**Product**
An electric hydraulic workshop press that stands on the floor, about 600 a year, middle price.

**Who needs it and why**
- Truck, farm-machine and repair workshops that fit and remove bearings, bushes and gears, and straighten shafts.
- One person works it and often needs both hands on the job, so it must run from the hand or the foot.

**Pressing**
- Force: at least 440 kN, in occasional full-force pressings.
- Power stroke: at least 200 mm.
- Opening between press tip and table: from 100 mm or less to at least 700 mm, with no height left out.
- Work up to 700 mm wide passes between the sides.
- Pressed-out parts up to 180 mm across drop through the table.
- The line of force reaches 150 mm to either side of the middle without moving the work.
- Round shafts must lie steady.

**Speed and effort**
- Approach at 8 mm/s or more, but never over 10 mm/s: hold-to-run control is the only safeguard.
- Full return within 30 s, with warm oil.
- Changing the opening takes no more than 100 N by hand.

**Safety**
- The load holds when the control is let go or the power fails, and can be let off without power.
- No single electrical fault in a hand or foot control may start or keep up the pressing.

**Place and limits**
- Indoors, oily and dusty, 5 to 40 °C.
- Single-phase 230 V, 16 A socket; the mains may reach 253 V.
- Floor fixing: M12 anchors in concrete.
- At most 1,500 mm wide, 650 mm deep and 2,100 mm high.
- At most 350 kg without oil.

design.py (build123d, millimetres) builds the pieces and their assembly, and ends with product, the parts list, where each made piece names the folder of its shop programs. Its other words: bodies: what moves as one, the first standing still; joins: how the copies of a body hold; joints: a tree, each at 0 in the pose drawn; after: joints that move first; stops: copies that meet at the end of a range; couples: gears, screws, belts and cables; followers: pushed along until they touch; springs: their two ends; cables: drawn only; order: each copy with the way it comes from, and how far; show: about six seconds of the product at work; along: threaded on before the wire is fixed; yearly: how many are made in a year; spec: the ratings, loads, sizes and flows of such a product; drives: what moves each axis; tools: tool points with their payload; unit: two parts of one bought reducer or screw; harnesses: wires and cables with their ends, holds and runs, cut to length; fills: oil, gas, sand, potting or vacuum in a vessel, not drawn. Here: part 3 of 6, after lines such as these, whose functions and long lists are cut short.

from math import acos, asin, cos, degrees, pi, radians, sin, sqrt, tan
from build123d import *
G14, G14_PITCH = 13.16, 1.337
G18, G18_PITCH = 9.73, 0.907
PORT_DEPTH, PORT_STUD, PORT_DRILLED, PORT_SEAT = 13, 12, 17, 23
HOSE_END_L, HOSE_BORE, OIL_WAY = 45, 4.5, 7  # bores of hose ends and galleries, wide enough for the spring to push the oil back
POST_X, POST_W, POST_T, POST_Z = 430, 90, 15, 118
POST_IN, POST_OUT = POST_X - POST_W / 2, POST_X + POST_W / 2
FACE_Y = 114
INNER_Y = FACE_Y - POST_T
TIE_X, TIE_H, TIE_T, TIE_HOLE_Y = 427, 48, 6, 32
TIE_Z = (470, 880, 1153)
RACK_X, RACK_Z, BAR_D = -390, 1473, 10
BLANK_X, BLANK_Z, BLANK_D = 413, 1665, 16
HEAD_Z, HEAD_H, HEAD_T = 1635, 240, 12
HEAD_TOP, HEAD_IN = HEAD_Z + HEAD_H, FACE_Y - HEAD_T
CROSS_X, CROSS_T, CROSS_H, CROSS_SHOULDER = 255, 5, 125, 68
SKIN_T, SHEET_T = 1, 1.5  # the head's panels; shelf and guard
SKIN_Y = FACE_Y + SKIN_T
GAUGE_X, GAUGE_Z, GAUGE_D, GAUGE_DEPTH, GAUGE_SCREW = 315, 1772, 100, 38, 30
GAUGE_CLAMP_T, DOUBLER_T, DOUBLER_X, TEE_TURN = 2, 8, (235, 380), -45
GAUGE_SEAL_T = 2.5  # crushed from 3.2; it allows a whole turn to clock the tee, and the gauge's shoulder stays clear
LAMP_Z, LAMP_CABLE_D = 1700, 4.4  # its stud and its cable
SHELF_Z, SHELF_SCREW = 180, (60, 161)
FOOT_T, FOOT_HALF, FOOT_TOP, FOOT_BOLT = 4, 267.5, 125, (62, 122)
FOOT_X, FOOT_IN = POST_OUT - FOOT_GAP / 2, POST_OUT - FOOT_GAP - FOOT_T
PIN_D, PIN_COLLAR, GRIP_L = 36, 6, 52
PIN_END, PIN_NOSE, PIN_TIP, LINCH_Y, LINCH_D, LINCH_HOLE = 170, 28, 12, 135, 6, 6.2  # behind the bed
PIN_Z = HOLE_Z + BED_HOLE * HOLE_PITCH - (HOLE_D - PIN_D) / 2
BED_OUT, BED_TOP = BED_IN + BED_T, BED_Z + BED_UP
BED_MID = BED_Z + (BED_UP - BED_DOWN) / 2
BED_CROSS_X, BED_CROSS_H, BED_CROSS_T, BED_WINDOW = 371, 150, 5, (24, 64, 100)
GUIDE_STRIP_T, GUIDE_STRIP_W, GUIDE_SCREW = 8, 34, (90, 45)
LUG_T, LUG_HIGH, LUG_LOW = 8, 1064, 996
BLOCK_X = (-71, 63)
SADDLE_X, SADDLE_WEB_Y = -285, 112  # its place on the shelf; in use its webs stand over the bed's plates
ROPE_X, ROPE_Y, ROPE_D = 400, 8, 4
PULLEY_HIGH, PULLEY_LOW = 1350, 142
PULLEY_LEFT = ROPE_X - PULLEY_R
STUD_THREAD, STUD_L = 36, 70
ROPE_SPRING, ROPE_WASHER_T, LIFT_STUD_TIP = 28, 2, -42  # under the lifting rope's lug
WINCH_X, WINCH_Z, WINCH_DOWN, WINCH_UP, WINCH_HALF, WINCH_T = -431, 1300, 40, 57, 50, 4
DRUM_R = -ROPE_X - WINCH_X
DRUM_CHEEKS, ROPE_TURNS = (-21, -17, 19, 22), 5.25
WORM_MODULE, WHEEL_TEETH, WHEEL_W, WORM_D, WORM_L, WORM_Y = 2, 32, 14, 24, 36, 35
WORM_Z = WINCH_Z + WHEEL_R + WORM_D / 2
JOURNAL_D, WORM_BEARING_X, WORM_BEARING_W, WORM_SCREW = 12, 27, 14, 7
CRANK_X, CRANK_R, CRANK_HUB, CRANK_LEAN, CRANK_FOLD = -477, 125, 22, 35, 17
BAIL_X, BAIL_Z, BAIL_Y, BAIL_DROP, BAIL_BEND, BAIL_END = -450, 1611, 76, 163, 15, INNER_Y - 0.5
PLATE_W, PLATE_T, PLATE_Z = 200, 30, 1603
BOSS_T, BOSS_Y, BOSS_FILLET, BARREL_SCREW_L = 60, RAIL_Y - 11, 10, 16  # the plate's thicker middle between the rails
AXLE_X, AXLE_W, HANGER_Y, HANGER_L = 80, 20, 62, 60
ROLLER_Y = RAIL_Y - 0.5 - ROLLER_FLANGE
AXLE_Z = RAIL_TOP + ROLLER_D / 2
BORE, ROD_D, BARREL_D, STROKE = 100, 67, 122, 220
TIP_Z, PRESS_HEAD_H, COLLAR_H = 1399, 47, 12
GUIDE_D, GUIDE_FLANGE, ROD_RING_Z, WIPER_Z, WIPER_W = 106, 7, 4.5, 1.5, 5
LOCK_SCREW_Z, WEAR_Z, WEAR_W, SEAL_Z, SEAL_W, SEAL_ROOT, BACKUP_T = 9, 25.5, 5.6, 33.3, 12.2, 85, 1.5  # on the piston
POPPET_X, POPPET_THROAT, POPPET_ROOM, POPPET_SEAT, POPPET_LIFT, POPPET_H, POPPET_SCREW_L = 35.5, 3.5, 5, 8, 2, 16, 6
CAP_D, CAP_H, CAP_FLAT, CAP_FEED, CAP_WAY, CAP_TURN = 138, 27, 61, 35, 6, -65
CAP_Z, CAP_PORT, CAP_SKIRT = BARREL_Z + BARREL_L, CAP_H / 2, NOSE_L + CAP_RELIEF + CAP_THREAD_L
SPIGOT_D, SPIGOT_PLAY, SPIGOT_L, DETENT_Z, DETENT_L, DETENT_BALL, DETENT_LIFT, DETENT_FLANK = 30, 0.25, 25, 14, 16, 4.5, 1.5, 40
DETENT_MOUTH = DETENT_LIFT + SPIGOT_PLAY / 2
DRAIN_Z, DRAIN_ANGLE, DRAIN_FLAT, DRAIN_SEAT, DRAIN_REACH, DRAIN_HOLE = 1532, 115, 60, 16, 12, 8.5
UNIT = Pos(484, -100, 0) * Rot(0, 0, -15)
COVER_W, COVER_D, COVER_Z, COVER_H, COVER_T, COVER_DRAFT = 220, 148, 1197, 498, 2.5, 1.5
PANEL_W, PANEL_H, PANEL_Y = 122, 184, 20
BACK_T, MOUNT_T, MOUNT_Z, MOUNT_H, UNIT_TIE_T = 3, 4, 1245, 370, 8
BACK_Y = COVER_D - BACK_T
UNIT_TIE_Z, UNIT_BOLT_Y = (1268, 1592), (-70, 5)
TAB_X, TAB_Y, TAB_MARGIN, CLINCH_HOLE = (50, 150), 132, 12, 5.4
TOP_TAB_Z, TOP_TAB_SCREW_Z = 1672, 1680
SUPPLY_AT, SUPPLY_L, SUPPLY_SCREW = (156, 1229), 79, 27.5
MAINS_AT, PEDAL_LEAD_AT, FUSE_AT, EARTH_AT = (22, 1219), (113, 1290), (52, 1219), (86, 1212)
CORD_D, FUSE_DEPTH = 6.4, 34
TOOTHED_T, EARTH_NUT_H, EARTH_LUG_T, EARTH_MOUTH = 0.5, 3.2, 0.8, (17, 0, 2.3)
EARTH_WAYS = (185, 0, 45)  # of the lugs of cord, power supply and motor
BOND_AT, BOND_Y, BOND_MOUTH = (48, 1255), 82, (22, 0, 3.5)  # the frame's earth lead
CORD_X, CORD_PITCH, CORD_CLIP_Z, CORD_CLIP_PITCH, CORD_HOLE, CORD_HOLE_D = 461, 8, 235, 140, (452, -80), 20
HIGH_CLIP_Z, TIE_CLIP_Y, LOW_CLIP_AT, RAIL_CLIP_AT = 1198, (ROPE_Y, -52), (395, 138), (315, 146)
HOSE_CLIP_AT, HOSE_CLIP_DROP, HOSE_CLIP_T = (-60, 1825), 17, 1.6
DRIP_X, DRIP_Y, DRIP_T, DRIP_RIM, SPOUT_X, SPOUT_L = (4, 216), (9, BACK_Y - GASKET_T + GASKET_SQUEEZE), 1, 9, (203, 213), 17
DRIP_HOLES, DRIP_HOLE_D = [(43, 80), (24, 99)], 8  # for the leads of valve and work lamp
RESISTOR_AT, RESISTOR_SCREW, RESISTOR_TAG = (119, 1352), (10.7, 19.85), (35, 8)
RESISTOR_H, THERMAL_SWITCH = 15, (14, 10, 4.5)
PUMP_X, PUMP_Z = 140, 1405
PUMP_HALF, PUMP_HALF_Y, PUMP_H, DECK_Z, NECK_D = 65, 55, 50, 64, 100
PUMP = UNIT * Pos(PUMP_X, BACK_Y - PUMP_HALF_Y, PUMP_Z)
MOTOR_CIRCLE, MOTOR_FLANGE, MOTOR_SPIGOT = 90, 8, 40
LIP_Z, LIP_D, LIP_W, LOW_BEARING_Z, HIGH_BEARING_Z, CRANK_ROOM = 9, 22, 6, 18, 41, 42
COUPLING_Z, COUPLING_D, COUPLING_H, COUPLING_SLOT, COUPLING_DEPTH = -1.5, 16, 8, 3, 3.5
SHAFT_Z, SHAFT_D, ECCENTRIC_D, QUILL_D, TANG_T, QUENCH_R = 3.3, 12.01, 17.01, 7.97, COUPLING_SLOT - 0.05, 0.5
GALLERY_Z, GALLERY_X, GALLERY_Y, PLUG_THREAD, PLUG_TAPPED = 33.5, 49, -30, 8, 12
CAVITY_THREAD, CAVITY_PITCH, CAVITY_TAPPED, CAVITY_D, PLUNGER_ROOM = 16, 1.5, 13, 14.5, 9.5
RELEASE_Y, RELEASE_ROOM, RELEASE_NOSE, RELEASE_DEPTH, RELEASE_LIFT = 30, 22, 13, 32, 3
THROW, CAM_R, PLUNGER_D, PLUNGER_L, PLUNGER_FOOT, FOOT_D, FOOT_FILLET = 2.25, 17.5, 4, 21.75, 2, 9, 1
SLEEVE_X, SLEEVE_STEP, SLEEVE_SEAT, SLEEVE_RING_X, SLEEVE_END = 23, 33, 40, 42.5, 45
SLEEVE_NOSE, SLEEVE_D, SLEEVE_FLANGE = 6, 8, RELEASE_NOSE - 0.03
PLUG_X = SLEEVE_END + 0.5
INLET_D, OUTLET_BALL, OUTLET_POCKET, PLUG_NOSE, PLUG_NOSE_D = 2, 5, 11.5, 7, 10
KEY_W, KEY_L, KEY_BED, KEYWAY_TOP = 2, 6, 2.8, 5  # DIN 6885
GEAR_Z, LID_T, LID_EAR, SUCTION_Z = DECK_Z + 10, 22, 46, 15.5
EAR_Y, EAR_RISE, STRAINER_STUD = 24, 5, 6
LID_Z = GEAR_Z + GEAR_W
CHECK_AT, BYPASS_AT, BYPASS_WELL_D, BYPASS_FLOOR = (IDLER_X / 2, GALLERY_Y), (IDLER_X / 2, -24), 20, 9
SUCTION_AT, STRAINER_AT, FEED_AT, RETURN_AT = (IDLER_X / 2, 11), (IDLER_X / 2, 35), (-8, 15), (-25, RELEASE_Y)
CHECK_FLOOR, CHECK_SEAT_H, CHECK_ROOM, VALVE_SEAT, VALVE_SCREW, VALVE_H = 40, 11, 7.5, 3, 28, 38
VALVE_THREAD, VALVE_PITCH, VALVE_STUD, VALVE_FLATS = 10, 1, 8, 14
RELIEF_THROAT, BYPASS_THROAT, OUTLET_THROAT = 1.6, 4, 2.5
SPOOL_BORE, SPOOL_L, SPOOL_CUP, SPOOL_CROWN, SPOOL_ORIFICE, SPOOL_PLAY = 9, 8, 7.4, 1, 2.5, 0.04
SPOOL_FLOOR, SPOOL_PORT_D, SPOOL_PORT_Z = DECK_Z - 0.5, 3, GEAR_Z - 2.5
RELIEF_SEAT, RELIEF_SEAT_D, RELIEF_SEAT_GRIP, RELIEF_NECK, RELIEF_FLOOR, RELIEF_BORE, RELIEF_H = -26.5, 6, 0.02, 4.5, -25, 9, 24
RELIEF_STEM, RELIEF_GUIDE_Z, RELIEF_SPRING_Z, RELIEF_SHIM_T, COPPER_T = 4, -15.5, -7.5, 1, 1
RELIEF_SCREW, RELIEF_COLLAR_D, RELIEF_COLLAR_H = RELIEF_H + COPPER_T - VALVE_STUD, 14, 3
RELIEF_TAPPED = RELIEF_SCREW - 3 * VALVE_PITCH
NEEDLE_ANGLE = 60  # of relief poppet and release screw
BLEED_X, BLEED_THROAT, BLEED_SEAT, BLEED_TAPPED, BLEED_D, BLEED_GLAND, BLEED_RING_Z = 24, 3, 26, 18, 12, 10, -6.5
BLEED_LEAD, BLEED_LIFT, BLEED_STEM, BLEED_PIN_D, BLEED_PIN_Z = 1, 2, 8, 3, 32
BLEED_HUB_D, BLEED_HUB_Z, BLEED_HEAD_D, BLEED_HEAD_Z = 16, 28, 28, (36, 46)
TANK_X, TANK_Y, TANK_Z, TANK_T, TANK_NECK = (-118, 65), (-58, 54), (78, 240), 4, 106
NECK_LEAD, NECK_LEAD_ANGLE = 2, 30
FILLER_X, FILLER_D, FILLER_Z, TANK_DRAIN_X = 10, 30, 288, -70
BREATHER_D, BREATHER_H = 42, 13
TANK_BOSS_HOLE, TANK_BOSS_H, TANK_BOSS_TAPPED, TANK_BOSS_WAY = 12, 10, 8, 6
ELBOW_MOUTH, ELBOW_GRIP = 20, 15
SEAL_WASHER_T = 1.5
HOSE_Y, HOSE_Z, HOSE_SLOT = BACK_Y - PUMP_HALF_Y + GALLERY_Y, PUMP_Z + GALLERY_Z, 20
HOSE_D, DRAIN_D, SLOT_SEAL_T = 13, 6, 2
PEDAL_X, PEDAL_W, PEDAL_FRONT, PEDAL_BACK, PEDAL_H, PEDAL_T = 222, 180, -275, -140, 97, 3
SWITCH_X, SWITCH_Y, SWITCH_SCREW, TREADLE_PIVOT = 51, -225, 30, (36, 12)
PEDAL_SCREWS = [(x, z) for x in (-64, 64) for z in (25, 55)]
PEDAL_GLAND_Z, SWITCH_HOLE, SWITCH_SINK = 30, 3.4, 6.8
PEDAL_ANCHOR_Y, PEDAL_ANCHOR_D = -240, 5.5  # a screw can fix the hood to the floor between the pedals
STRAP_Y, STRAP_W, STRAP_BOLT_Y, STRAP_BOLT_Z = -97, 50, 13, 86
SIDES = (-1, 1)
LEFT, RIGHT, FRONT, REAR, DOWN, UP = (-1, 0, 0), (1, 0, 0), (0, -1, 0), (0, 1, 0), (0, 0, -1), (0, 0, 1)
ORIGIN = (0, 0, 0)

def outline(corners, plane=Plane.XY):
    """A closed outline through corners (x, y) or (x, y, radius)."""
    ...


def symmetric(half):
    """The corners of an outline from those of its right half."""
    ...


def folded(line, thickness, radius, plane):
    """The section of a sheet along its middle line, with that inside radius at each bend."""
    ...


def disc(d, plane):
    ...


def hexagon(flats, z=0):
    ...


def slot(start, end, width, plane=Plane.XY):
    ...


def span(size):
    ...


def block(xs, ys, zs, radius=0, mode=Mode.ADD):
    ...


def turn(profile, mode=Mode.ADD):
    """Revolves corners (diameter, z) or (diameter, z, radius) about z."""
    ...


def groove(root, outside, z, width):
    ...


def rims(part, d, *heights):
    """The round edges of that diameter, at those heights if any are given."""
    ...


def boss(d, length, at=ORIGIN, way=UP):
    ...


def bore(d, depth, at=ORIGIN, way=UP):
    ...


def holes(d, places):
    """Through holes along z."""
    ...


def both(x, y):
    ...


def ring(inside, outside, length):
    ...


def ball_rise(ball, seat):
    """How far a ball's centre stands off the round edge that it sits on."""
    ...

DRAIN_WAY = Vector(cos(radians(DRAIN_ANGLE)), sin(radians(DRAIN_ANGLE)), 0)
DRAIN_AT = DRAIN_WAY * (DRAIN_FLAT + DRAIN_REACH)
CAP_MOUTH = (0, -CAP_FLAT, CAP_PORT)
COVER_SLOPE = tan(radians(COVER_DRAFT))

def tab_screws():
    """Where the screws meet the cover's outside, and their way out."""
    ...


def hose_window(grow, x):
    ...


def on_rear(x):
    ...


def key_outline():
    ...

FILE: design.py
def make_flow_spool():
    """From its crown. Once the oil loses 1.6 bar in its orifice, it sinks and uncovers the spill port: the gear stage gives 3.9 l/min however fast the motor runs."""
    d = SPOOL_BORE - SPOOL_PLAY
    with BuildPart() as part:
        turn([(SPOOL_ORIFICE, 0), (d, 0), (d, -SPOOL_L), (SPOOL_CUP, -SPOOL_L), (SPOOL_CUP, -SPOOL_CROWN), (SPOOL_ORIFICE, -SPOOL_CROWN)])
    return part.part


def make_bypass_body():
    with BuildPart() as part:
        extrude(hexagon(VALVE_FLATS), VALVE_H)
        boss(VALVE_THREAD, VALVE_STUD, way=DOWN)
        chamfer(rims(part, VALVE_THREAD, -VALVE_STUD), 0.7)
        groove(VALVE_THREAD - 1.6, VALVE_THREAD, 0, -2)
        Hole(BYPASS_THROAT / 2)
        bore(8.5, VALVE_H, (0, 0, VALVE_SEAT))
        bore(10, VALVE_H, (0, 0, VALVE_SCREW - 4))
        bore(4, VALVE_FLATS, (0, -VALVE_FLATS / 2, VALVE_SEAT + 4), REAR)
    return part.part


CARTRIDGE_NOSE, CARTRIDGE_PORT, RELEASE_RING_Z = 2 - RELEASE_DEPTH - SEAL_WASHER_T, GALLERY_X - PUMP_HALF - SEAL_WASHER_T, -28


def needle(throat, seat, *diameters):
    """Corners (diameter, z) of a cone that shuts that throat at z = seat."""
    return [(d, seat + (d - throat) / 2 / tan(radians(NEEDLE_ANGLE / 2))) for d in diameters]


RELIEF_CONE = needle(RELIEF_THROAT, RELIEF_SEAT, 1, RELIEF_STEM)


def make_relief_body():
    """From under its head. Shims set the cartridge on the test bench; its screw goes home on a copper ring, so that no turning raises the setting."""
    nose = SLEEVE_FLANGE
    with BuildPart() as part:
        turn([(0, CARTRIDGE_NOSE), (nose - 1, CARTRIDGE_NOSE), (nose, CARTRIDGE_NOSE + 0.5), (nose, -13.5), (CAVITY_THREAD, -12), (CAVITY_THREAD, 0), (0, 0)])
        groove(CAVITY_THREAD - 2.3, CAVITY_THREAD, -SEAL_WASHER_T, -3)
        groove(RELEASE_NOSE - 2.4, RELEASE_NOSE, RELEASE_RING_Z - 1, 2)  # O-ring 10 x 1.5
        extrude(hexagon(22), RELIEF_H)
        Hole(RELIEF_NECK / 2)
        bore(RELIEF_SEAT_D, RELIEF_SEAT - CARTRIDGE_NOSE, (0, 0, CARTRIDGE_NOSE))
        bore(RELIEF_BORE, RELIEF_H - RELIEF_FLOOR, (0, 0, RELIEF_FLOOR))
        bore(VALVE_THREAD, RELIEF_H, (0, 0, RELIEF_TAPPED))
        bore(4, nose, (0, -nose / 2, CARTRIDGE_PORT), REAR)
    return part.part


def make_relief_seat():
    """Pressed into the body's nose; the oil holds it on its shoulder."""
    d = RELIEF_SEAT_D + RELIEF_SEAT_GRIP
    with BuildPart() as part:
        turn([(RELIEF_THROAT, CARTRIDGE_NOSE), (d, CARTRIDGE_NOSE), (d, RELIEF_SEAT), (RELIEF_THROAT, RELIEF_SEAT)])
        chamfer(rims(part, d, RELIEF_SEAT), 0.2)
    return part.part


def make_relief_poppet():
    """Its collar slides in the reamed bore and takes the spring's side load; its spigot centres the spring."""
    guide, spigot, top = RELIEF_BORE - SPOOL_PLAY, 4.2, RELIEF_SPRING_Z + 3
    with BuildPart() as part:
        turn([(0, RELIEF_CONE[0][1]), *RELIEF_CONE, (RELIEF_STEM, RELIEF_GUIDE_Z, QUENCH_R), (guide, RELIEF_GUIDE_Z), (guide, RELIEF_SPRING_Z),
              (spigot, RELIEF_SPRING_Z, QUENCH_R), (spigot, top), (0, top)])
    return part.part


def make_release_screw():
    """Lets the load off by hand, without power. From the block's face, its cone on the seat. After two turns its shoulder meets the back plate, with the O-ring still in its gland."""
    stem, shank, top = 5, BLEED_D - 0.1, BLEED_HEAD_Z[1] - 4
    cone = needle(BLEED_THROAT, -BLEED_SEAT, 1.6, stem)
    with BuildPart() as part:
        turn([(0, cone[0][1]), *cone, (stem, 1 - BLEED_TAPPED), (PLUG_THREAD - 1.2, 1 - BLEED_TAPPED), (PLUG_THREAD, 1.6 - BLEED_TAPPED), (PLUG_THREAD, 1 - BLEED_GLAND), (shank, 1 - BLEED_GLAND),
              (shank, -BLEED_LIFT), (BLEED_STEM, -BLEED_LIFT, QUENCH_R), (BLEED_STEM, top), (0, top)])
        chamfer(rims(part, BLEED_STEM, top), 0.5)
        groove(BLEED_D - 2.4, BLEED_D, BLEED_RING_Z - 1, 2)  # O-ring 9 x 1.5
        bore(BLEED_PIN_D, BLEED_STEM, (-BLEED_STEM / 2, 0, BLEED_PIN_Z), RIGHT)
    return part.part


OUTLET_BALL_X = SLEEVE_END + ball_rise(OUTLET_BALL, PLUNGER_D)
OUTLET_SPRING_X = OUTLET_BALL_X + ball_rise(OUTLET_BALL, 4)
CHECK_BALL_Z = DECK_Z - CHECK_SEAT_H - ball_rise(6, BYPASS_THROAT)
BYPASS_BALL_Z = VALVE_SEAT + ball_rise(6, BYPASS_THROAT)
BYPASS_SPRING_Z = BYPASS_BALL_Z + ball_rise(6, 5.1)


def make_plunger_spring():
    return ring(6.5, 7.9, SLEEVE_STEP - CAM_R - PLUNGER_FOOT)


def make_outlet_spring():
    return ring(4, 5, PLUG_X + OUTLET_POCKET - OUTLET_SPRING_X)


def make_check_spring():
    return ring(5, 6, CHECK_BALL_Z - ball_rise(6, 5) - CHECK_FLOOR)


def make_relief_spring():
    return ring(5.2, 8, RELIEF_SCREW - RELIEF_SHIM_T - RELIEF_SPRING_Z)


def make_flow_spring():
    return ring(5.8, 7, GEAR_Z - SPOOL_CROWN - SPOOL_FLOOR)


def make_bypass_spring():
    return ring(5.1, 6.5, VALVE_SCREW - BYPASS_SPRING_Z)


def tank_body(inset, spare=0):
    """The outside, or with the wall as inset, the room in it; spare lengthens both necks."""
    neck, filler = TANK_NECK - 2 * inset, FILLER_D + 2 * (TANK_T - inset)
    with BuildPart() as part:
        block(*[(low + inset, high - inset) for low, high in (TANK_X, TANK_Y, TANK_Z)])
        fillet(part.edges(), 12 - inset)
        boss(neck, 50 + spare, (0, 0, PUMP_H - spare))
        fillet(part.edges(Select.NEW), 0.5 + inset)
        boss(filler, FILLER_Z - TANK_Z[1] + 14 + spare, (FILLER_X, 0, FILLER_Z + spare), DOWN)
        fillet(rims(part, filler, TANK_Z[1] - inset), 3 + inset)
    return part.part


def make_tank():
    outside, inside = tank_body(0), tank_body(TANK_T)
    mouth = NECK_D + 2 * NECK_LEAD * tan(radians(NECK_LEAD_ANGLE))
    with BuildPart() as part:
        add(outside)
        add(inside, mode=Mode.SUBTRACT)
        bore(NECK_D, DECK_Z + 1 - PUMP_H, (0, 0, PUMP_H))
        turn([(0, PUMP_H), (mouth, PUMP_H), (NECK_D, PUMP_H + NECK_LEAD), (0, PUMP_H + NECK_LEAD)], Mode.SUBTRACT)  # leads the O-ring in
        bore(TANK_BOSS_HOLE, TANK_T, (TANK_DRAIN_X, 0, TANK_Z[1]), DOWN)
    return part.part


def make_tank_boss():
    """Spin-welded on the tank for the drain's elbow; from under its flange."""
    pilot = TANK_BOSS_HOLE - 0.1
    with BuildPart() as part:
        turn([(TANK_BOSS_WAY, -TANK_T), (pilot, -TANK_T), (pilot, 0), (26, 0), (26, 3), (19, 3), (19, TANK_BOSS_H), (TANK_BOSS_WAY, TANK_BOSS_H)])
        bore(G18, TANK_BOSS_TAPPED, (0, 0, TANK_BOSS_H), DOWN)  # G1/8
    return part.part


# Pedal holder and gauge clamp

def make_pedal_hood():
    """From the floor under the middle of its back."""
    half, front, brim = PEDAL_T / 2, PEDAL_FRONT - PEDAL_BACK, -92
    with BuildPart() as part:
        extrude(folded([(front, half), (-half, half), (-half, PEDAL_H - half), (brim, PEDAL_H - half)], PEDAL_T, 6, Plane.YZ), PEDAL_W / 2, both=True)
        corners = part.edges().filter_by(Axis.Z).group_by(Axis.Y)
        fillet(corners[1], 16)
        fillet(part.edges().filter_by(Axis.Z).group_by(Axis.Y)[0], 6)
        with Locations(*both(PEDAL_W / 2, 0)):
            Box(10, 24, 2 * PEDAL_H, mode=Mode.SUBTRACT)
        for x, z in PEDAL_SCREWS:
            bore(4.5, PEDAL_T, (x, 0, z), FRONT)
        bore(20.5, PEDAL_T, (0, 0, PEDAL_GLAND_Z), FRONT)
        bore(PEDAL_ANCHOR_D, PEDAL_T, (0, PEDAL_ANCHOR_Y - PEDAL_BACK, 0))
        with Locations((0, SWITCH_Y - PEDAL_BACK)):
            with GridLocations(2 * SWITCH_X, 2 * SWITCH_SCREW, 2, 2):
                with Locations(Rot(180, 0, 0)):
                    CounterSinkHole(SWITCH_HOLE / 2, SWITCH_SINK / 2, PEDAL_T, 90)
    return part.part


def make_pedal_strap():
    half, near, far = PEDAL_T / 2, STRAP_Y - STRAP_W / 2 - PEDAL_BACK, STRAP_Y + STRAP_W / 2 - PEDAL_BACK
    with BuildPart() as part:
        extrude(folded([(half, 65), (half, half), (far, half)], PEDAL_T, PEDAL_T, Plane.YZ), 80, both=True)
        block((0, POST_IN + 3 - PEDAL_X), (near, far), (0, PEDAL_T))
        for x, z in PEDAL_SCREWS:
            bore(4.5, PEDAL_T, (x, 0, z), REAR)
        bore(20.5, PEDAL_T, (0, 0, PEDAL_GLAND_Z), REAR)
    return part.part


def make_pedal_post():
    with BuildPart() as part:
        block(span(STRAP_W), (PEDAL_T, STRAP_BOLT_Z + 14), (0, FOOT_T))
        holes(6.6, both(STRAP_BOLT_Y, STRAP_BOLT_Z))
    return part.part


def make_gauge_clamp():
    reach = GAUGE_DEPTH - SKIN_T - HEAD_T - DOUBLER_T
    with BuildPart() as part:
        extrude(folded(symmetric([(GAUGE_D / 2 + 7, -reach), (GAUGE_D / 2 + 7, GAUGE_CLAMP_T / 2)]), GAUGE_CLAMP_T, GAUGE_CLAMP_T, Plane.XZ), 16, both=True)
        holes(22, [(0, 0)])
        holes(5.5, both(GAUGE_SCREW, 0))
    return part.part


# Standard parts

def cap_screw(d, length):
    """ISO 4762"""
    head, key = {5: (8.5, 4), 6: (10, 5), 8: (13, 6)}[d]
    with BuildPart() as part:
        turn([(0, -length), (d - 1.2, -length), (d, 0.6 - length), (d, 0), (head, 0), (head, 0.9 * d), (0.9 * head, d), (0, d)])
        extrude(hexagon(key, d), -0.55 * d, mode=Mode.SUBTRACT)
    return part.part


def shoulder_screw(length):
    """ISO 7379, shoulder 10, thread M8"""
    with BuildPart() as part:
        turn([(0, -length - 13), (8, -length - 13), (8, -length), (9.97, -length), (9.97, 0), (16, 0), (16, 6), (14, 7), (0, 7)])
        extrude(hexagon(5, 7), -4, mode=Mode.SUBTRACT)
    return part.part


def button_screw(d, length):
    """ISO 7380"""
    head, key = {3: (5.7, 2), 4: (7.6, 2.5), 5: (9.5, 3), 6: (10.5, 4)}[d]
    high = 0.55 * d
    with BuildPart() as part:
        turn([(0, -length), (0.78 * d, -length), (d, 0.11 * d - length), (d, 0), (head, 0), (head, 0.2 * high), (0.7 * head, high, 0.5 * d), (0, high)])
        extrude(hexagon(key, high), -0.6 * high, mode=Mode.SUBTRACT)
    return part.part


def countersunk_screw(d, length):
    """ISO 10642"""
    with BuildPart() as part:
        turn([(0, -length), (d, -length), (d, -0.62 * d), (2.24 * d, 0), (0, 0)])
        extrude(hexagon(2 * d / 3), -0.44 * d, mode=Mode.SUBTRACT)
    return part.part


def set_screw(d, length):
    """ISO 4026"""
    with BuildPart() as part:
        turn([(0, -length), (d - 1.2, -length), (d, 0.6 - length), (d, 0), (0, 0)])
        extrude(hexagon(d / 2), -0.4 * d, mode=Mode.SUBTRACT)
    return part.part


def hex_bolt(d, length):
    """ISO 4017"""
    flats, high = {6: (10, 4), 8: (13, 5.3), 10: (16, 6.4)}[d]
    with BuildPart() as part:
        extrude(hexagon(flats), high)
        turn([(0, -length), (d - 1.2, -length), (d, 0.6 - length), (d, 0), (0, 0)])
    return part.part


def nut(d, flats, high):
    with BuildPart() as part:
        extrude(hexagon(flats), high)
        Hole(d / 2)
    return part.part


def lock_nut(d, flats, high):
    """ISO 7040"""
    with BuildPart() as part:
        extrude(hexagon(flats), high)
        turn([(0, high), (0.94 * flats, high), (0.8 * flats, 1.2 * d), (0, 1.2 * d)])
        Hole(d / 2)
    return part.part


def clinch_nut(d):
    shank, body, high = {4: (5.4, 7.9, 2), 6: (8.75, 11, 4)}[d]
    with BuildPart() as part:
        turn([(d, -0.9), (shank, -0.9), (shank, 0), (body, 0), (body, high), (d, high)])
    return part.part


def e_clip(root, outside, thickness):
    """DIN 6799, open toward +x"""
    with BuildPart() as part:
        boss(outside, thickness)
        Hole(root / 2)
        block((0, outside), span(0.84 * root), (0, thickness), mode=Mode.SUBTRACT)
    return part.part


def dowel(d, length):
    with BuildPart() as part:
        boss(d, length)
        chamfer(part.edges().filter_by(GeomType.CIRCLE), d / 10)
    return part.part


def ball(d):
    with BuildPart() as part:
        Sphere(d / 2)
    return part.part


def o_ring(inside, cord):
    with BuildPart() as part:
        Torus((inside + cord) / 2, cord / 2)
    return part.part


def gland(d, flats, thread, cable):
    with BuildPart() as part:
        extrude(hexagon(flats), 3.5)
        turn([(0, -thread), (d, -thread), (d, 5.5), (flats + 2, 5.5), (flats + 2, 25, 5), (0, 25)])
        Hole(cable / 2)
    return part.part


# Bought units

def make_piston_seal():
    """Its lips face the oil."""
    with BuildPart() as part:
        turn([(SEAL_ROOT, 0), (BORE, 0), (BORE + 1, 8), (BORE - 3, 9), (BORE - 7.5, 4, 1), (SEAL_ROOT + 3, 9), (SEAL_ROOT - 1, 8)])
    return part.part

def make_wiper():
    with BuildPart() as part:
        turn([(ROD_D + 8, WIPER_W), (ROD_D + 8, 0), (ROD_D + 5, 0), (ROD_D + 2, -4), (ROD_D - 0.6, -4), (ROD_D + 1, 0), (ROD_D + 1, WIPER_W)])
    return part.part


def make_detent():
    """From the tip of its ball."""
    with BuildPart() as part:
        boss(8, DETENT_L, (0, 0, DETENT_MOUTH))
        bore(DETENT_BALL + 0.06, DETENT_MOUTH + DETENT_BALL)
        extrude(hexagon(4, DETENT_MOUTH + DETENT_L), -3, mode=Mode.SUBTRACT)
    return part.part


def make_hollow_screw():
    with BuildPart() as part:
        boss(6, POPPET_SCREW_L)
        extrude(hexagon(3), POPPET_SCREW_L, mode=Mode.SUBTRACT)
    return part.part


def make_hose_end():
    with BuildPart() as part:
        extrude(hexagon(19), 8)
        turn([(0, -PORT_STUD), (G14, -PORT_STUD), (G14, 12), (HOSE_D + 5, 12), (HOSE_D + 5, HOSE_END_L), (0, HOSE_END_L)])
        Hole(HOSE_BORE / 2)
    return part.part


SWEEP_Z, SWEEP_R, SWEEP_WAY = 20, 18, Vector(1, 0, 1).normalized()
SWEEP_MOUTH = SWEEP_WAY * HOSE_END_L + (0, 0, SWEEP_Z)


def make_swept_hose_end():
    """Its neck bends 45 degrees toward x."""
    stud = Plane.XY.offset(-PORT_STUD)
    with BuildPart() as part:
        with BuildLine() as neck:
            FilletPolyline(stud.origin, (0, 0, SWEEP_Z), SWEEP_MOUTH, radius=SWEEP_R)
        sweep(disc(G14, stud), neck.wire())
        extrude(hexagon(19), 8)
        boss(HOSE_D + 5, HOSE_END_L - 12, SWEEP_MOUTH, -SWEEP_WAY)
        sweep(disc(HOSE_BORE, stud), neck.wire(), mode=Mode.SUBTRACT)
    return part.part


TEE_REACH, GAUGE_STEM = 22, 12


def make_gauge_tee():
    with BuildPart() as part:
        block((-11, TEE_REACH), span(22), (-TEE_REACH, TEE_REACH), 3)
        Hole(HOSE_BORE / 2)
        bore(OIL_WAY + 1, TEE_REACH + OIL_WAY / 2 + 1, (0, 0, -TEE_REACH))
        bore(OIL_WAY, TEE_REACH, way=RIGHT)
        for way in (UP, DOWN, RIGHT):
            bore(G14, PORT_DEPTH, Vector(way) * TEE_REACH, -Vector(way))
    return part.part


def make_drain_elbow():
    with BuildPart() as part:
        extrude(hexagon(13), 5)
        boss(G18, 6, way=DOWN)
        boss(11, DRAIN_REACH + 6)
        boss(10, ELBOW_MOUTH, (0, 0, DRAIN_REACH), RIGHT)
        bore(4, DRAIN_REACH + 8, (0, 0, -6))
        bore(DRAIN_D, ELBOW_GRIP, (ELBOW_MOUTH, 0, DRAIN_REACH), LEFT)
        bore(3.5, ELBOW_MOUTH, (ELBOW_MOUTH, 0, DRAIN_REACH), LEFT)
    return part.part


def make_gauge_case():
    """From the panel's face."""
    back, shoulder = -GAUGE_DEPTH, -GAUGE_DEPTH - GAUGE_STEM
    with BuildPart() as part:
        turn([(0, shoulder - PORT_STUD), (G14, shoulder - PORT_STUD), (G14, shoulder), (18, shoulder), (18, back), (GAUGE_D, back), (GAUGE_D, 0), (122, 0), (120, 5, 2), (110, 5, 2),
              (104, 1), (95, 1), (95, -2), (84, -2), (84, -8), (0, -8)])
        bore(2, 4, (0, 0, -8), DOWN)
        bore(3, 10, (0, 0, shoulder - PORT_STUD))
        for side in SIDES:
            bore(5, 8, (0, side * GAUGE_SCREW, back))
        with BuildSketch(Plane.XY.offset(-8)):
            with PolarLocations(35, 31, -45, 270, endpoint=True):
                Rectangle(7, 1)
        extrude(amount=-0.3, mode=Mode.SUBTRACT)
    return part.part


def make_gauge_ring():
    with BuildPart() as part:
        turn([(85, 0), (88, 0), (88, -3), (95.04, -3), (95.04, 0), (103, 0), (100, 3, 2), (92, 3, 2)])
    return part.part


def make_gauge_window():
    with BuildPart() as part:
        boss(87.8, 3)
    return part.part


def make_gauge_needle():
    with BuildPart() as part:
        extrude(outline([(38, -0.6), (38, 0.6), (-6, 2), (-20, 5), (-20, -5), (-6, -2)]), 0.8)
        boss(8, 1.5)
        boss(1.9, 6, way=DOWN)
    return part.part


LAMP_KNEE, LAMP_HEAD = Vector(45, 0, -82), 44
LAMP_WAY = Vector(-1, 0, -1).normalized()


def make_work_lamp():
    """From the shoulder of its stud."""
    with BuildPart() as part:
        with BuildLine() as neck:
            FilletPolyline(ORIGIN, (56, 0, 0), (56, 0, -71), LAMP_KNEE, radius=25)
        sweep(disc(11, Plane.YZ), neck.wire())
        boss(24, 10, way=RIGHT)
        boss(10, 14, way=LEFT)
        barrel = [(0, -16), (8, -16), (14, 0, 20), (14, LAMP_HEAD), (12, LAMP_HEAD), (12, LAMP_HEAD - 3), (0, LAMP_HEAD - 3)]
        across = Vector(REAR)
        revolve(outline(barrel, Plane(LAMP_KNEE, across, across.cross(LAMP_WAY))), Axis(LAMP_KNEE, LAMP_WAY))
    return part.part


def make_lamp_lens():
    with BuildPart() as part:
        boss(24, 3, way=DOWN)
    return part.part


def make_lock_knob():
    with BuildPart() as part:
        with BuildSketch(Plane.XY.offset(30)) as lobes:
            RegularPolygon(32, 3, rotation=105)
            fillet(lobes.vertices(), 6)
            with PolarLocations(52, 3, 45):
                Circle(39, mode=Mode.SUBTRACT)
        extrude(amount=16)
        fillet(part.edges().group_by(Axis.Z)[-1], 3)
        boss(20, 30)
        boss(8, 15, way=DOWN)
    return part.part


def make_crank():
    with BuildPart() as part:
        boss(26, CRANK_HUB)
        block((0, CRANK_R), span(20), (0, 8))
        block((CRANK_R - 8, CRANK_R + 11), span(20), (0, CRANK_FOLD + 8), 3)
        block((CRANK_R - 8, CRANK_R + 5), span(10), (8, CRANK_FOLD + 8), mode=Mode.SUBTRACT)
        bore(5, 20, (CRANK_R, -10, CRANK_FOLD), REAR)
        Hole(JOURNAL_D / 2)
        bore(4, 26, (0, -13, CRANK_HUB / 2), REAR)
    return part.part


def make_crank_grip():
    """Folded along the arm, about its pivot."""
    with BuildPart() as part:
        boss(18, 80, (-11, 0, 0), LEFT)
        fillet(part.edges().filter_by(GeomType.CIRCLE), 3)
        extrude(slot((0, 0), (-14, 0), 10, Plane.XZ), 4.9, both=True)
        boss(4.9, 20, (0, -10, 0), REAR)
    return part.part


def make_linch_pin():
    """About the bed pin's axis, hanging by its ring in the cross hole along x."""
    top, length, ring_r, wire = PIN_D / 2, 55, 12.5, 2
    with BuildPart() as part:
        boss(LINCH_D, length, (top + 4, 0, 0), LEFT)
        chamfer(part.edges().filter_by(GeomType.CIRCLE), 0.8)
        with Locations((top + ring_r + 0.4, 0)):
            Torus(ring_r, wire / 2)
    return part.part


def rope_stud(tip):
    """From the middle of its lug."""
    shoulder, end = STUD_THREAD / 2, STUD_L - STUD_THREAD / 2
    with BuildPart() as part:
        turn([(0, tip), (8, tip), (8, shoulder), (6.5, shoulder + 2), (6.5, end), (0, end)])
    return part.part


def make_rope_stud():
    return rope_stud(-STUD_THREAD / 2)


def make_lift_stud():
    """Its longer thread also carries the lifting rope's spring."""
    return rope_stud(LIFT_STUD_TIP)


def make_blanking_plug():
    with BuildPart() as part:
        turn([(0, 0), (BLANK_D - 3, 0), (BLANK_D - 3, -8), (BLANK_D - 0.5, -8), (BLANK_D + 0.6, -5), (BLANK_D + 0.6, 0), (BLANK_D + 2.5, 0), (BLANK_D + 2.5, 4, 2), (0, 4)])
    return part.part


def make_motor():
    with BuildPart() as part:
        block(span(80), span(80), (-MOTOR_FLANGE, 0), 8)
        with PolarLocations(MOTOR_CIRCLE / 2, 4, 45):
            Hole(2.75)
        turn([(0, 3), (MOTOR_SPIGOT - 0.03, 3), (MOTOR_SPIGOT - 0.03, 0), (76, 0), (76, -120), (72, -122), (72, -148, 8), (0, -148)])
        bore(LIP_D, 4, (0, 0, 3), DOWN)
        bore(10.05, 30, (0, 0, 3), DOWN)
    return part.part


def make_motor_shaft():
    shoulder = COUPLING_Z + DRIP_T
    with BuildPart() as part:
        boss(10, 27 + shoulder, (0, 0, shoulder), DOWN)
        block(span(9.5), span(TANG_T), (shoulder, shoulder + COUPLING_DEPTH - 0.1))
    return part.part


RELEASE_SEAT, RELEASE_CORE, RELEASE_BORE = -22, 28, 10


def make_release_valve():
    nose = CARTRIDGE_NOSE
    with BuildPart() as part:
        extrude(hexagon(22), 8)
        turn([(0, nose), (RELEASE_NOSE, nose), (RELEASE_NOSE, -13), (CAVITY_THREAD, -12), (CAVITY_THREAD, 9), (36, 9), (36, 52, 2), (16, 52), (16, 58), (0, 58)])
        groove(RELEASE_NOSE - 2.4, RELEASE_NOSE, RELEASE_RING_Z - 1, 2)  # O-ring 10 x 1.5
        bore(OIL_WAY, RELEASE_SEAT - nose, (0, 0, nose))
        bore(RELEASE_BORE, RELEASE_CORE + RELEASE_LIFT - RELEASE_SEAT, (0, 0, RELEASE_SEAT))
        bore(OIL_WAY, RELEASE_NOSE, (-RELEASE_NOSE / 2, 0, CARTRIDGE_PORT), RIGHT)
    return part.part


def make_release_poppet():
    """The coil first lifts a needle off a seat of 0.8 in its head (31 N at full force), and the poppet once the pressure is gone; both are drawn as one"""
    with BuildPart() as part:
        head = [(0, RELEASE_SEAT - 0.7), (OIL_WAY - 1.4, RELEASE_SEAT - 0.7), (OIL_WAY + 0.6, RELEASE_SEAT + 0.3), (OIL_WAY + 0.6, RELEASE_SEAT + 1.5), (4, RELEASE_SEAT + 3)]
        turn([*head, (4, -12), (RELEASE_BORE - 0.05, -12), (RELEASE_BORE - 0.05, RELEASE_CORE), (0, RELEASE_CORE)])
    return part.part


def make_gear_key():
    with BuildPart() as part:
        extrude(key_outline(), KEY_W)
    return part.part


def make_strainer():
    with BuildPart() as part:
        extrude(hexagon(14), 4)
        turn([(0, -STRAINER_STUD), (G18, -STRAINER_STUD), (G18, 4), (20, 4), (20, 16, 2), (0, 16)])
        bore(OIL_WAY, 20, (0, 0, -STRAINER_STUD))
        bore(8, 20, (-10, 0, 9.5), RIGHT)  # its gauze
    return part.part


def make_relief_screw():
    """DIN 908"""
    with BuildPart() as part:
        boss(VALVE_THREAD, VALVE_STUD, way=DOWN)
        boss(RELIEF_COLLAR_D, RELIEF_COLLAR_H)
        extrude(hexagon(5, RELIEF_COLLAR_H), -5, mode=Mode.SUBTRACT)
    return part.part


def make_relief_cap():
    """Hides the screw's socket, and tears when it is taken off."""
    with BuildPart() as part:
        boss(RELIEF_COLLAR_D + 2.5, RELIEF_COLLAR_H + 1.5)
        bore(RELIEF_COLLAR_D - 0.08, RELIEF_COLLAR_H)
    return part.part


def make_release_knob():
    """Heights from the block's face."""
    low, high = BLEED_HEAD_Z
    with BuildPart() as part:
        turn([(0, BLEED_HUB_Z), (BLEED_HUB_D, BLEED_HUB_Z), (BLEED_HUB_D, low, 1), (BLEED_HEAD_D, low), (BLEED_HEAD_D, high), (0, high)])
        chamfer(rims(part, BLEED_HEAD_D), 1)
        bore(BLEED_STEM + 0.04, high - 3 - BLEED_HUB_Z, (0, 0, BLEED_HUB_Z))
        bore(BLEED_PIN_D, BLEED_HUB_D, (-BLEED_HUB_D / 2, 0, BLEED_PIN_Z), RIGHT)
    return part.part


def make_drain_sleeve():
    """Keeps the flexing tube from the edge of its hole; from under its collar."""
    with BuildPart() as part:
        turn([(DRAIN_D, -10), (DRAIN_HOLE - 1, -10), (DRAIN_HOLE + 0.3, -8), (DRAIN_HOLE + 0.3, 0), (13, 0), (13, 2, 1), (DRAIN_D, 2)])
    return part.part


def make_window_edging():
    with BuildPart() as part:
        extrude(hose_window(5, -1.5), MOUNT_T + 3)
        extrude(hose_window(5, 0) - hose_window(0, 0), MOUNT_T, RIGHT, mode=Mode.SUBTRACT)
        extrude(hose_window(-1.5, -1.5), MOUNT_T + 3, mode=Mode.SUBTRACT)
    return part.part


def clip_rise(d):
    return d / 2 + 2


def cable_clip(d, rows=(0,)):
    """The cables run along x."""
    with BuildPart() as part:
        block(span(16), span(16 + 2 * max(rows)), (0, 1.5), 2)
        for y in rows:
            boss(d + 3, 8, (-4, y, clip_rise(d)), RIGHT)
        for y in rows:
            bore(d, 8, (-4, y, clip_rise(d)), RIGHT)
    return part.part


def make_toothed_washer():
    """DIN 6797 A, pressed flat."""
    with BuildPart() as part:
        boss(8, TOOTHED_T)
        with PolarLocations(4, 8):
            Box(2, 1.2, 2 * TOOTHED_T, mode=Mode.SUBTRACT)
        Hole(4.3 / 2)
    return part.part


def ring_lug(sleeve, mouth):
    """DIN 46237 for M4; its wire leaves along x."""
    with BuildPart() as part:
        boss(8, EARTH_LUG_T)
        block((0, 9), span(3.2), (0, EARTH_LUG_T))
        boss(sleeve, mouth[0] - 7, mouth, LEFT)
        bore(sleeve - 1.5, 5, mouth, LEFT)
        Hole(4.3 / 2)
    return part.part


def make_hose_clip():
    """The loop hangs under its screw."""
    loop = (-6, -HOSE_CLIP_DROP, clip_rise(HOSE_D))
    with BuildPart() as part:
        block(span(11), (-HOSE_CLIP_DROP, 6), (0, HOSE_CLIP_T), 3)
        boss(HOSE_D + 3.6, 12, loop, RIGHT)
        bore(HOSE_D, 12, loop, RIGHT)
        Hole(5.3 / 2)
    return part.part


def make_shelf_grommet():
    inside, lip = CORD_HOLE_D - 4, CORD_HOLE_D + 5
    with BuildPart() as part:
        turn([(inside, -SHEET_T - 3), (CORD_HOLE_D - 1, -SHEET_T - 3), (CORD_HOLE_D + 1.6, -SHEET_T), (CORD_HOLE_D, -SHEET_T), (CORD_HOLE_D, 0), (lip, 0), (lip, 2, 1), (inside, 2)])
    return part.part


def make_breather():
    with BuildPart() as part:
        turn([(6, -12), (FILLER_D - 1, -12), (FILLER_D + 0.8, -9), (FILLER_D + 0.8, 0), (BREATHER_D, 0), (BREATHER_D, BREATHER_H, 3), (0, BREATHER_H), (0, 10), (6, 10)])
        bore(3, BREATHER_D, (-BREATHER_D / 2, 0, 7), RIGHT)
    return part.part


def make_drain_valve():
    with BuildPart() as part:
        extrude(hexagon(14), 9)
        turn([(0, -VALVE_STUD), (VALVE_THREAD, -VALVE_STUD), (VALVE_THREAD, 10), (12, 10), (12, 24, 2), (0, 24)])
    return part.part


def make_tray_grommet():
    hole, inside = DRIP_HOLE_D, LAMP_CABLE_D
    with BuildPart() as part:
        turn([(inside, -DRIP_T - 2), (hole - 1, -DRIP_T - 2), (hole + 1.6, -DRIP_T), (hole, -DRIP_T), (hole, 0), (hole + 4, 0), (hole + 4, 1.5), (inside + 1.6, 6), (inside, 6)])
    return part.part


def make_resistor():
    reach, rise = RESISTOR_TAG
    with BuildPart() as part:
        block(span(14), span(49), (0, RESISTOR_H))
        boss(2, 2 * reach, (0, -reach, rise), REAR)
        for side in SIDES:
            block((0, side * 14.5), (side * 15, side * 24.5), (0, 2.5))
            holes(3.2, [(side * RESISTOR_SCREW[0], side * RESISTOR_SCREW[1])])
    return part.part


def make_thermal_switch():
    length, width, height = THERMAL_SWITCH
    with BuildPart() as part:
        block(span(length), span(width), (0, height), 1)
    return part.part


def make_tank_clamp():
    with BuildPart() as part:
        boss(TANK_NECK + 1.6, 12)
        block(span(24), (-TANK_NECK / 2 - 11, 4 - TANK_NECK / 2), (0, 12))
        Hole(TANK_NECK / 2)
    return part.part


def make_bezel():
    """The head of a 22 mm device, from the panel's face."""
    with BuildPart() as part:
        turn([(0, -18), (22, -18), (22, 0), (30, 0), (29, 13, 1), (23.2, 13), (23.2, 2), (0, 2)])
    return part.part


def make_contact_block():
    with BuildPart() as part:
        block(span(30), span(40), (-42, 0), 2)
        bore(22, 18, way=DOWN)
    return part.part


def make_button():
    with BuildPart() as part:
        turn([(0, 6), (23, 6), (23, 14, 1), (0, 14)])
    return part.part


def make_stop_button():
    with BuildPart() as part:
        turn([(0, 6), (23, 6), (23, 19), (30, 19), (30, 25), (41, 27), (40, 37, 3), (0, 39)])
    return part.part


def make_pilot_lamp():
    with BuildPart() as part:
        turn([(0, -42), (20, -42), (20, -18), (22, -18), (22, 0), (30, 0), (30, 6), (27, 6), (26, 15, 4), (0, 16)])
    return part.part


KEY_EYE, KEY_RING_R, KEY_TURN = 35, 8, 90


def make_key():
    """With the lock's barrel."""
    with BuildPart() as part:
        boss(23, 12, (0, 0, 2))
        block(span(2), span(8), (14, 22))
        boss(20, 2, (-1, 0, KEY_EYE - 6), RIGHT)
        bore(5, 2, (-1, 0, KEY_EYE), RIGHT)
    return part.part


def make_spare_key():
    """From its eye."""
    with BuildPart() as part:
        boss(20, 2, (-1, -6, 0), RIGHT)
        extrude(outline([(-14, -3.5), (-40, -3.5), (-43, 0), (-40, 3.5), (-14, 3.5)], Plane.YZ), 1, both=True)
        bore(4, 2, (-1, 0, 0), RIGHT)
    return part.part


def make_power_supply():
    with BuildPart() as part:
        block(span(79), span(51), (0, 28))
        for side in SIDES:
            bore(3, 5, (side * SUPPLY_SCREW, 0, 0))
    return part.part


def make_fuse_holder():
    with BuildPart() as part:
        turn([(0, -FUSE_DEPTH), (10, -FUSE_DEPTH), (10, -12), (12, -12), (12, 0), (16, 0), (16, 3), (13, 3), (13, 10, 1), (0, 10)])
    return part.part


def make_mains_plug():
    """CEE 7/7, from where its cord leaves."""
    with BuildPart() as part:
        turn([(0, 0), (11, 0), (14, 20), (37, 36, 8), (37, 56), (0, 56)])
        for side in SIDES:
            boss(4.8, 19, (side * 9.5, 0, 56))
    return part.part


def make_foot_switch():
    with BuildPart() as part:
        block(span(60), span(96), (0, 18), 4)
        boss(4, 68, (-34, *TREADLE_PIVOT), RIGHT)
        for side in SIDES:
            boss(7, 1.5, (side * 33.7, *TREADLE_PIVOT), (side, 0, 0))
            bore(3, 8, (0, side * SWITCH_SCREW, 0))
    return part.part


def make_treadle():
    with BuildPart() as part:
        block(span(67), (-52, 48), (7, 26), 5)
        fillet(part.edges().group_by(Axis.Z)[-1], 2)
        block(span(62), (-50, 60), (7, 24), 3, Mode.SUBTRACT)
        block(span(56), (-47, 18), (26, 27.5), 3)
        with Locations((0, -14.5, 27.5)):
            with GridLocations(0, 5, 1, 12):
                Box(50, 1.5, 1.2, mode=Mode.SUBTRACT)
        bore(4.1, 68, (-34, *TREADLE_PIVOT), RIGHT)
    return part.part


# Places

HALF_TURN = Rot(0, 0, 180)


def face_on(x, y, z):
    """A flat piece stood up to face the front; its thickness runs toward -y."""
    return Pos(x, y, z) * Rot(90, 0, 0)


def side_on(x, y, z):
    """A flat piece stood up to face the right; its thickness runs toward +x."""
    return Location(Plane((x, y, z), REAR, RIGHT))


def aim(at, way, across=None):
    """A piece's z along way, its x along across."""
    return Location(Plane(at, x_dir=across, z_dir=way))


def twice(place):
    """Turned half round the press's axis, then as given."""
    return [HALF_TURN * place, place]


def copies(piece, places):
    return [place * piece for place in places]


def lift(z):
    return Pos(0, 0, z)


def beyond(screws, grip):
    """Where the nuts of these screws stand."""
    return [place * aim((0, 0, -grip), DOWN) for place in screws]


def on_panel(at):
    return UNIT * aim((at[0], PANEL_Y, at[1]), FRONT, RIGHT)


def on_back(x, z):
    """On the back plate's inner face, pointing into the unit."""
    return UNIT * aim((x, BACK_Y, z), FRONT, RIGHT)


def behind_back(x, z):
    return UNIT * aim((x, COVER_D, z), REAR, RIGHT)


def point(place, x=0, y=0, z=0):
    return [round(v, 3) for v in (place * Pos(x, y, z)).position]


def heading(place, way=UP):
    return [round(v, 6) for v in (place * Pos(*way)).position - place.position]


FOOT_BOLTS = [aim((x * (POST_OUT + FOOT_T), y * FOOT_BOLT[0], FOOT_BOLT[1]), (x, 0, 0)) for x in SIDES for y in SIDES]
DRUM = aim((WINCH_X, 0, WINCH_Z), REAR, UP)
ROPE_STOP = DRUM * aim((DRUM_R + 1, 0, DRUM_CHEEKS[0]), DOWN)
CRANK = aim((CRANK_X, WORM_Y, WORM_Z), LEFT, (0, -sin(radians(CRANK_LEAN)), -cos(radians(CRANK_LEAN))))
GUARD = side_on(RACK_X + WINCH_T / 2, 0, WINCH_Z)
PULLEYS = [(-PULLEY_LEFT, ROPE_Y, PULLEY_LOW), (POST_X, ROPE_Y, PULLEY_LOW), (POST_X, ROPE_Y, PULLEY_HIGH)]
STUDS = [aim((-ROPE_X, ROPE_Y, LUG_HIGH), UP, LEFT), aim((-ROPE_X, ROPE_Y, LUG_LOW), DOWN, LEFT), aim((ROPE_X, ROPE_Y, LUG_LOW), UP, RIGHT)]
ROPE_SPRING_AT = STUDS[0] * aim((0, 0, -LUG_T / 2), DOWN)
PINS = [aim((side * POST_X, -BED_OUT, PIN_Z), REAR, UP) for side in SIDES]
LINCH_PINS = [place * lift(BED_OUT + LINCH_Y) for place in PINS]
BLOCKS = [Pos(x, 0, BED_TOP) for x in BLOCK_X]
SADDLE = Pos(SADDLE_X, 0, SHELF_Z)
GUIDES = [aim((x * (BED_CROSS_X + BED_CROSS_T), y * GUIDE_SCREW[0], BED_MID), (x, 0, 0), (0, y, 0)) for x in SIDES for y in SIDES]
GUIDE_SCREWS = [place * Pos(0, side * GUIDE_SCREW[1], GUIDE_STRIP_T) for place in GUIDES for side in SIDES]
EYES = [aim((BAIL_X, side * INNER_Y, BAIL_Z), (0, -side, 0), UP) for side in SIDES]
ROLLERS = [aim((x * AXLE_X, y * ROLLER_Y, AXLE_Z), (0, y, 0), DOWN) for x in SIDES for y in SIDES]
HANGERS = [Pos(x * AXLE_X, y * HANGER_Y, AXLE_Z + AXLE_W / 2) for x in SIDES for y in SIDES]
GAUGE = face_on(GAUGE_X, -SKIN_Y, GAUGE_Z)
TEE = GAUGE * lift(PORT_DEPTH - GAUGE_DEPTH - GAUGE_STEM - PORT_STUD - GAUGE_SEAL_T - TEE_REACH) * Rot(0, 0, TEE_TURN)
DETENT = aim((0, (SPIGOT_D - SPIGOT_PLAY) / 2 - DETENT_LIFT, TIP_Z + PRESS_HEAD_H - DETENT_Z), REAR)
CAP = lift(CAP_Z) * Rot(0, 0, CAP_TURN)
HOSE_ENDS = [PUMP * aim((-PUMP_HALF, GALLERY_Y, GALLERY_Z), LEFT), TEE * aim((TEE_REACH, 0, 0), RIGHT), CAP * aim(CAP_MOUTH, FRONT)]
SWEPT_END = TEE * aim((0, 0, -TEE_REACH), DOWN, LEFT) * Rot(0, 0, 15 + TEE_TURN)
DRAIN = aim(DRAIN_WAY * DRAIN_FLAT + (0, 0, DRAIN_Z), DRAIN_WAY, UP)
DRAIN_SLEEVE = Pos(DRAIN_AT) * lift(PLATE_Z + BOSS_T)
TANK_BOSS = PUMP * Pos(TANK_DRAIN_X, 0, TANK_Z[1])
ELBOWS = [DRAIN, TANK_BOSS * aim((0, 0, TANK_BOSS_H), UP, LEFT)]
LAMP = Pos(CROSS_X + CROSS_T, 0, LAMP_Z)
BARRELS = [PUMP * aim((0, 0, GALLERY_Z), (side, 0, 0), REAR) for side in SIDES]
BYPASS, MOTOR_AT = PUMP * Pos(*BYPASS_AT, LID_Z + BYPASS_FLOOR + COPPER_T), PUMP * lift(-DRIP_T)
RELIEF_PORT, BLEED, OIL_DRAIN = [PUMP * aim(on_rear(x), REAR, UP) for x in (GALLERY_X, BLEED_X, RETURN_AT[0])]
RELIEF, FLOW_VALVE = RELIEF_PORT * lift(SEAL_WASHER_T), PUMP * Pos(*CHECK_AT)
TRAY_GROMMETS = [UNIT * Pos(x, y, PUMP_Z) for x, y in DRIP_HOLES]
RELEASE = PUMP * aim((-PUMP_HALF, RELEASE_Y, GALLERY_Z), LEFT, REAR)
CABLE_CLIPS = [aim((340, HEAD_IN, LAMP_Z), FRONT, RIGHT), aim((430, INNER_Y, 1630), FRONT, DOWN)]
DRAIN_CLIPS = [aim((60, HEAD_IN, 1785), FRONT, RIGHT), aim((450, INNER_Y, 1660), FRONT, DOWN)]
HOSE_CLIP = aim((HOSE_CLIP_AT[0], HEAD_IN, HOSE_CLIP_AT[1]), FRONT, RIGHT)
# Mains cord and pedal cable cross the upper tie and go down inside the right front upright; the last clip keeps the cord from the rope
CORD_CLIPS = [aim((CORD_X, INNER_Y, HIGH_CLIP_Z), FRONT, (-1, 0, -1)), *[aim((TIE_X + TIE_T, y, TIE_Z[2] + 16), RIGHT, FRONT) for y in TIE_CLIP_Y],
              *[aim((CORD_X, -INNER_Y, CORD_CLIP_Z + k * CORD_CLIP_PITCH), REAR, DOWN) for k in reversed(range(7))],
              *[aim((x, -y, z), REAR, LEFT) for (x, z), y in ((LOW_CLIP_AT, INNER_Y), (RAIL_CLIP_AT, FACE_Y))]]
COVER_SCREWS = [UNIT * lift(COVER_Z) * aim(at, way) for at, way in tab_screws()]
TOP_TAB_SCREWS = [behind_back(x, TOP_TAB_SCREW_Z) for x in TAB_X]
SLOT_SEAL = UNIT * aim((COVER_T - HOSE_Y * COVER_SLOPE, HOSE_Y, HOSE_Z), (1, COVER_SLOPE, 0), (-COVER_SLOPE, 1, 0))
EARTH_LUGS = [on_back(*EARTH_AT) * lift(TOOTHED_T + EARTH_NUT_H + k * EARTH_LUG_T) * Rot(0, 0, way) for k, way in enumerate(EARTH_WAYS)]
BOND_LUGS = [place * lift(TOOTHED_T) for place in (UNIT * aim((BOND_AT[0], COVER_D, BOND_AT[1]), REAR, UP), aim((POST_OUT, BOND_Y, UNIT_TIE_Z[0]), RIGHT, UP))]
MOTOR_LEADS = MOTOR_AT * Rot(0, 0, -40) * aim((-36, 0, -132), LEFT)
CAM = PUMP * Pos(0, THROW, GALLERY_Z - 5)
PEDAL = Pos(PEDAL_X, PEDAL_BACK, 0)
PEDAL_GLAND = PEDAL * aim((0, -PEDAL_T, PEDAL_GLAND_Z), FRONT)
POST_SCREWS = [aim((FOOT_IN - FOOT_T, STRAP_Y + side * STRAP_BOLT_Y, STRAP_BOLT_Z), LEFT) for side in SIDES]
HOOD_SCREWS = [PEDAL * aim((x, -PEDAL_T, z), FRONT) for x, z in PEDAL_SCREWS]
SWITCHES = [Pos(PEDAL_X + side * SWITCH_X, SWITCH_Y, PEDAL_T) for side in SIDES]
PLUG = aim((-280, 240, 18.5), LEFT, REAR)
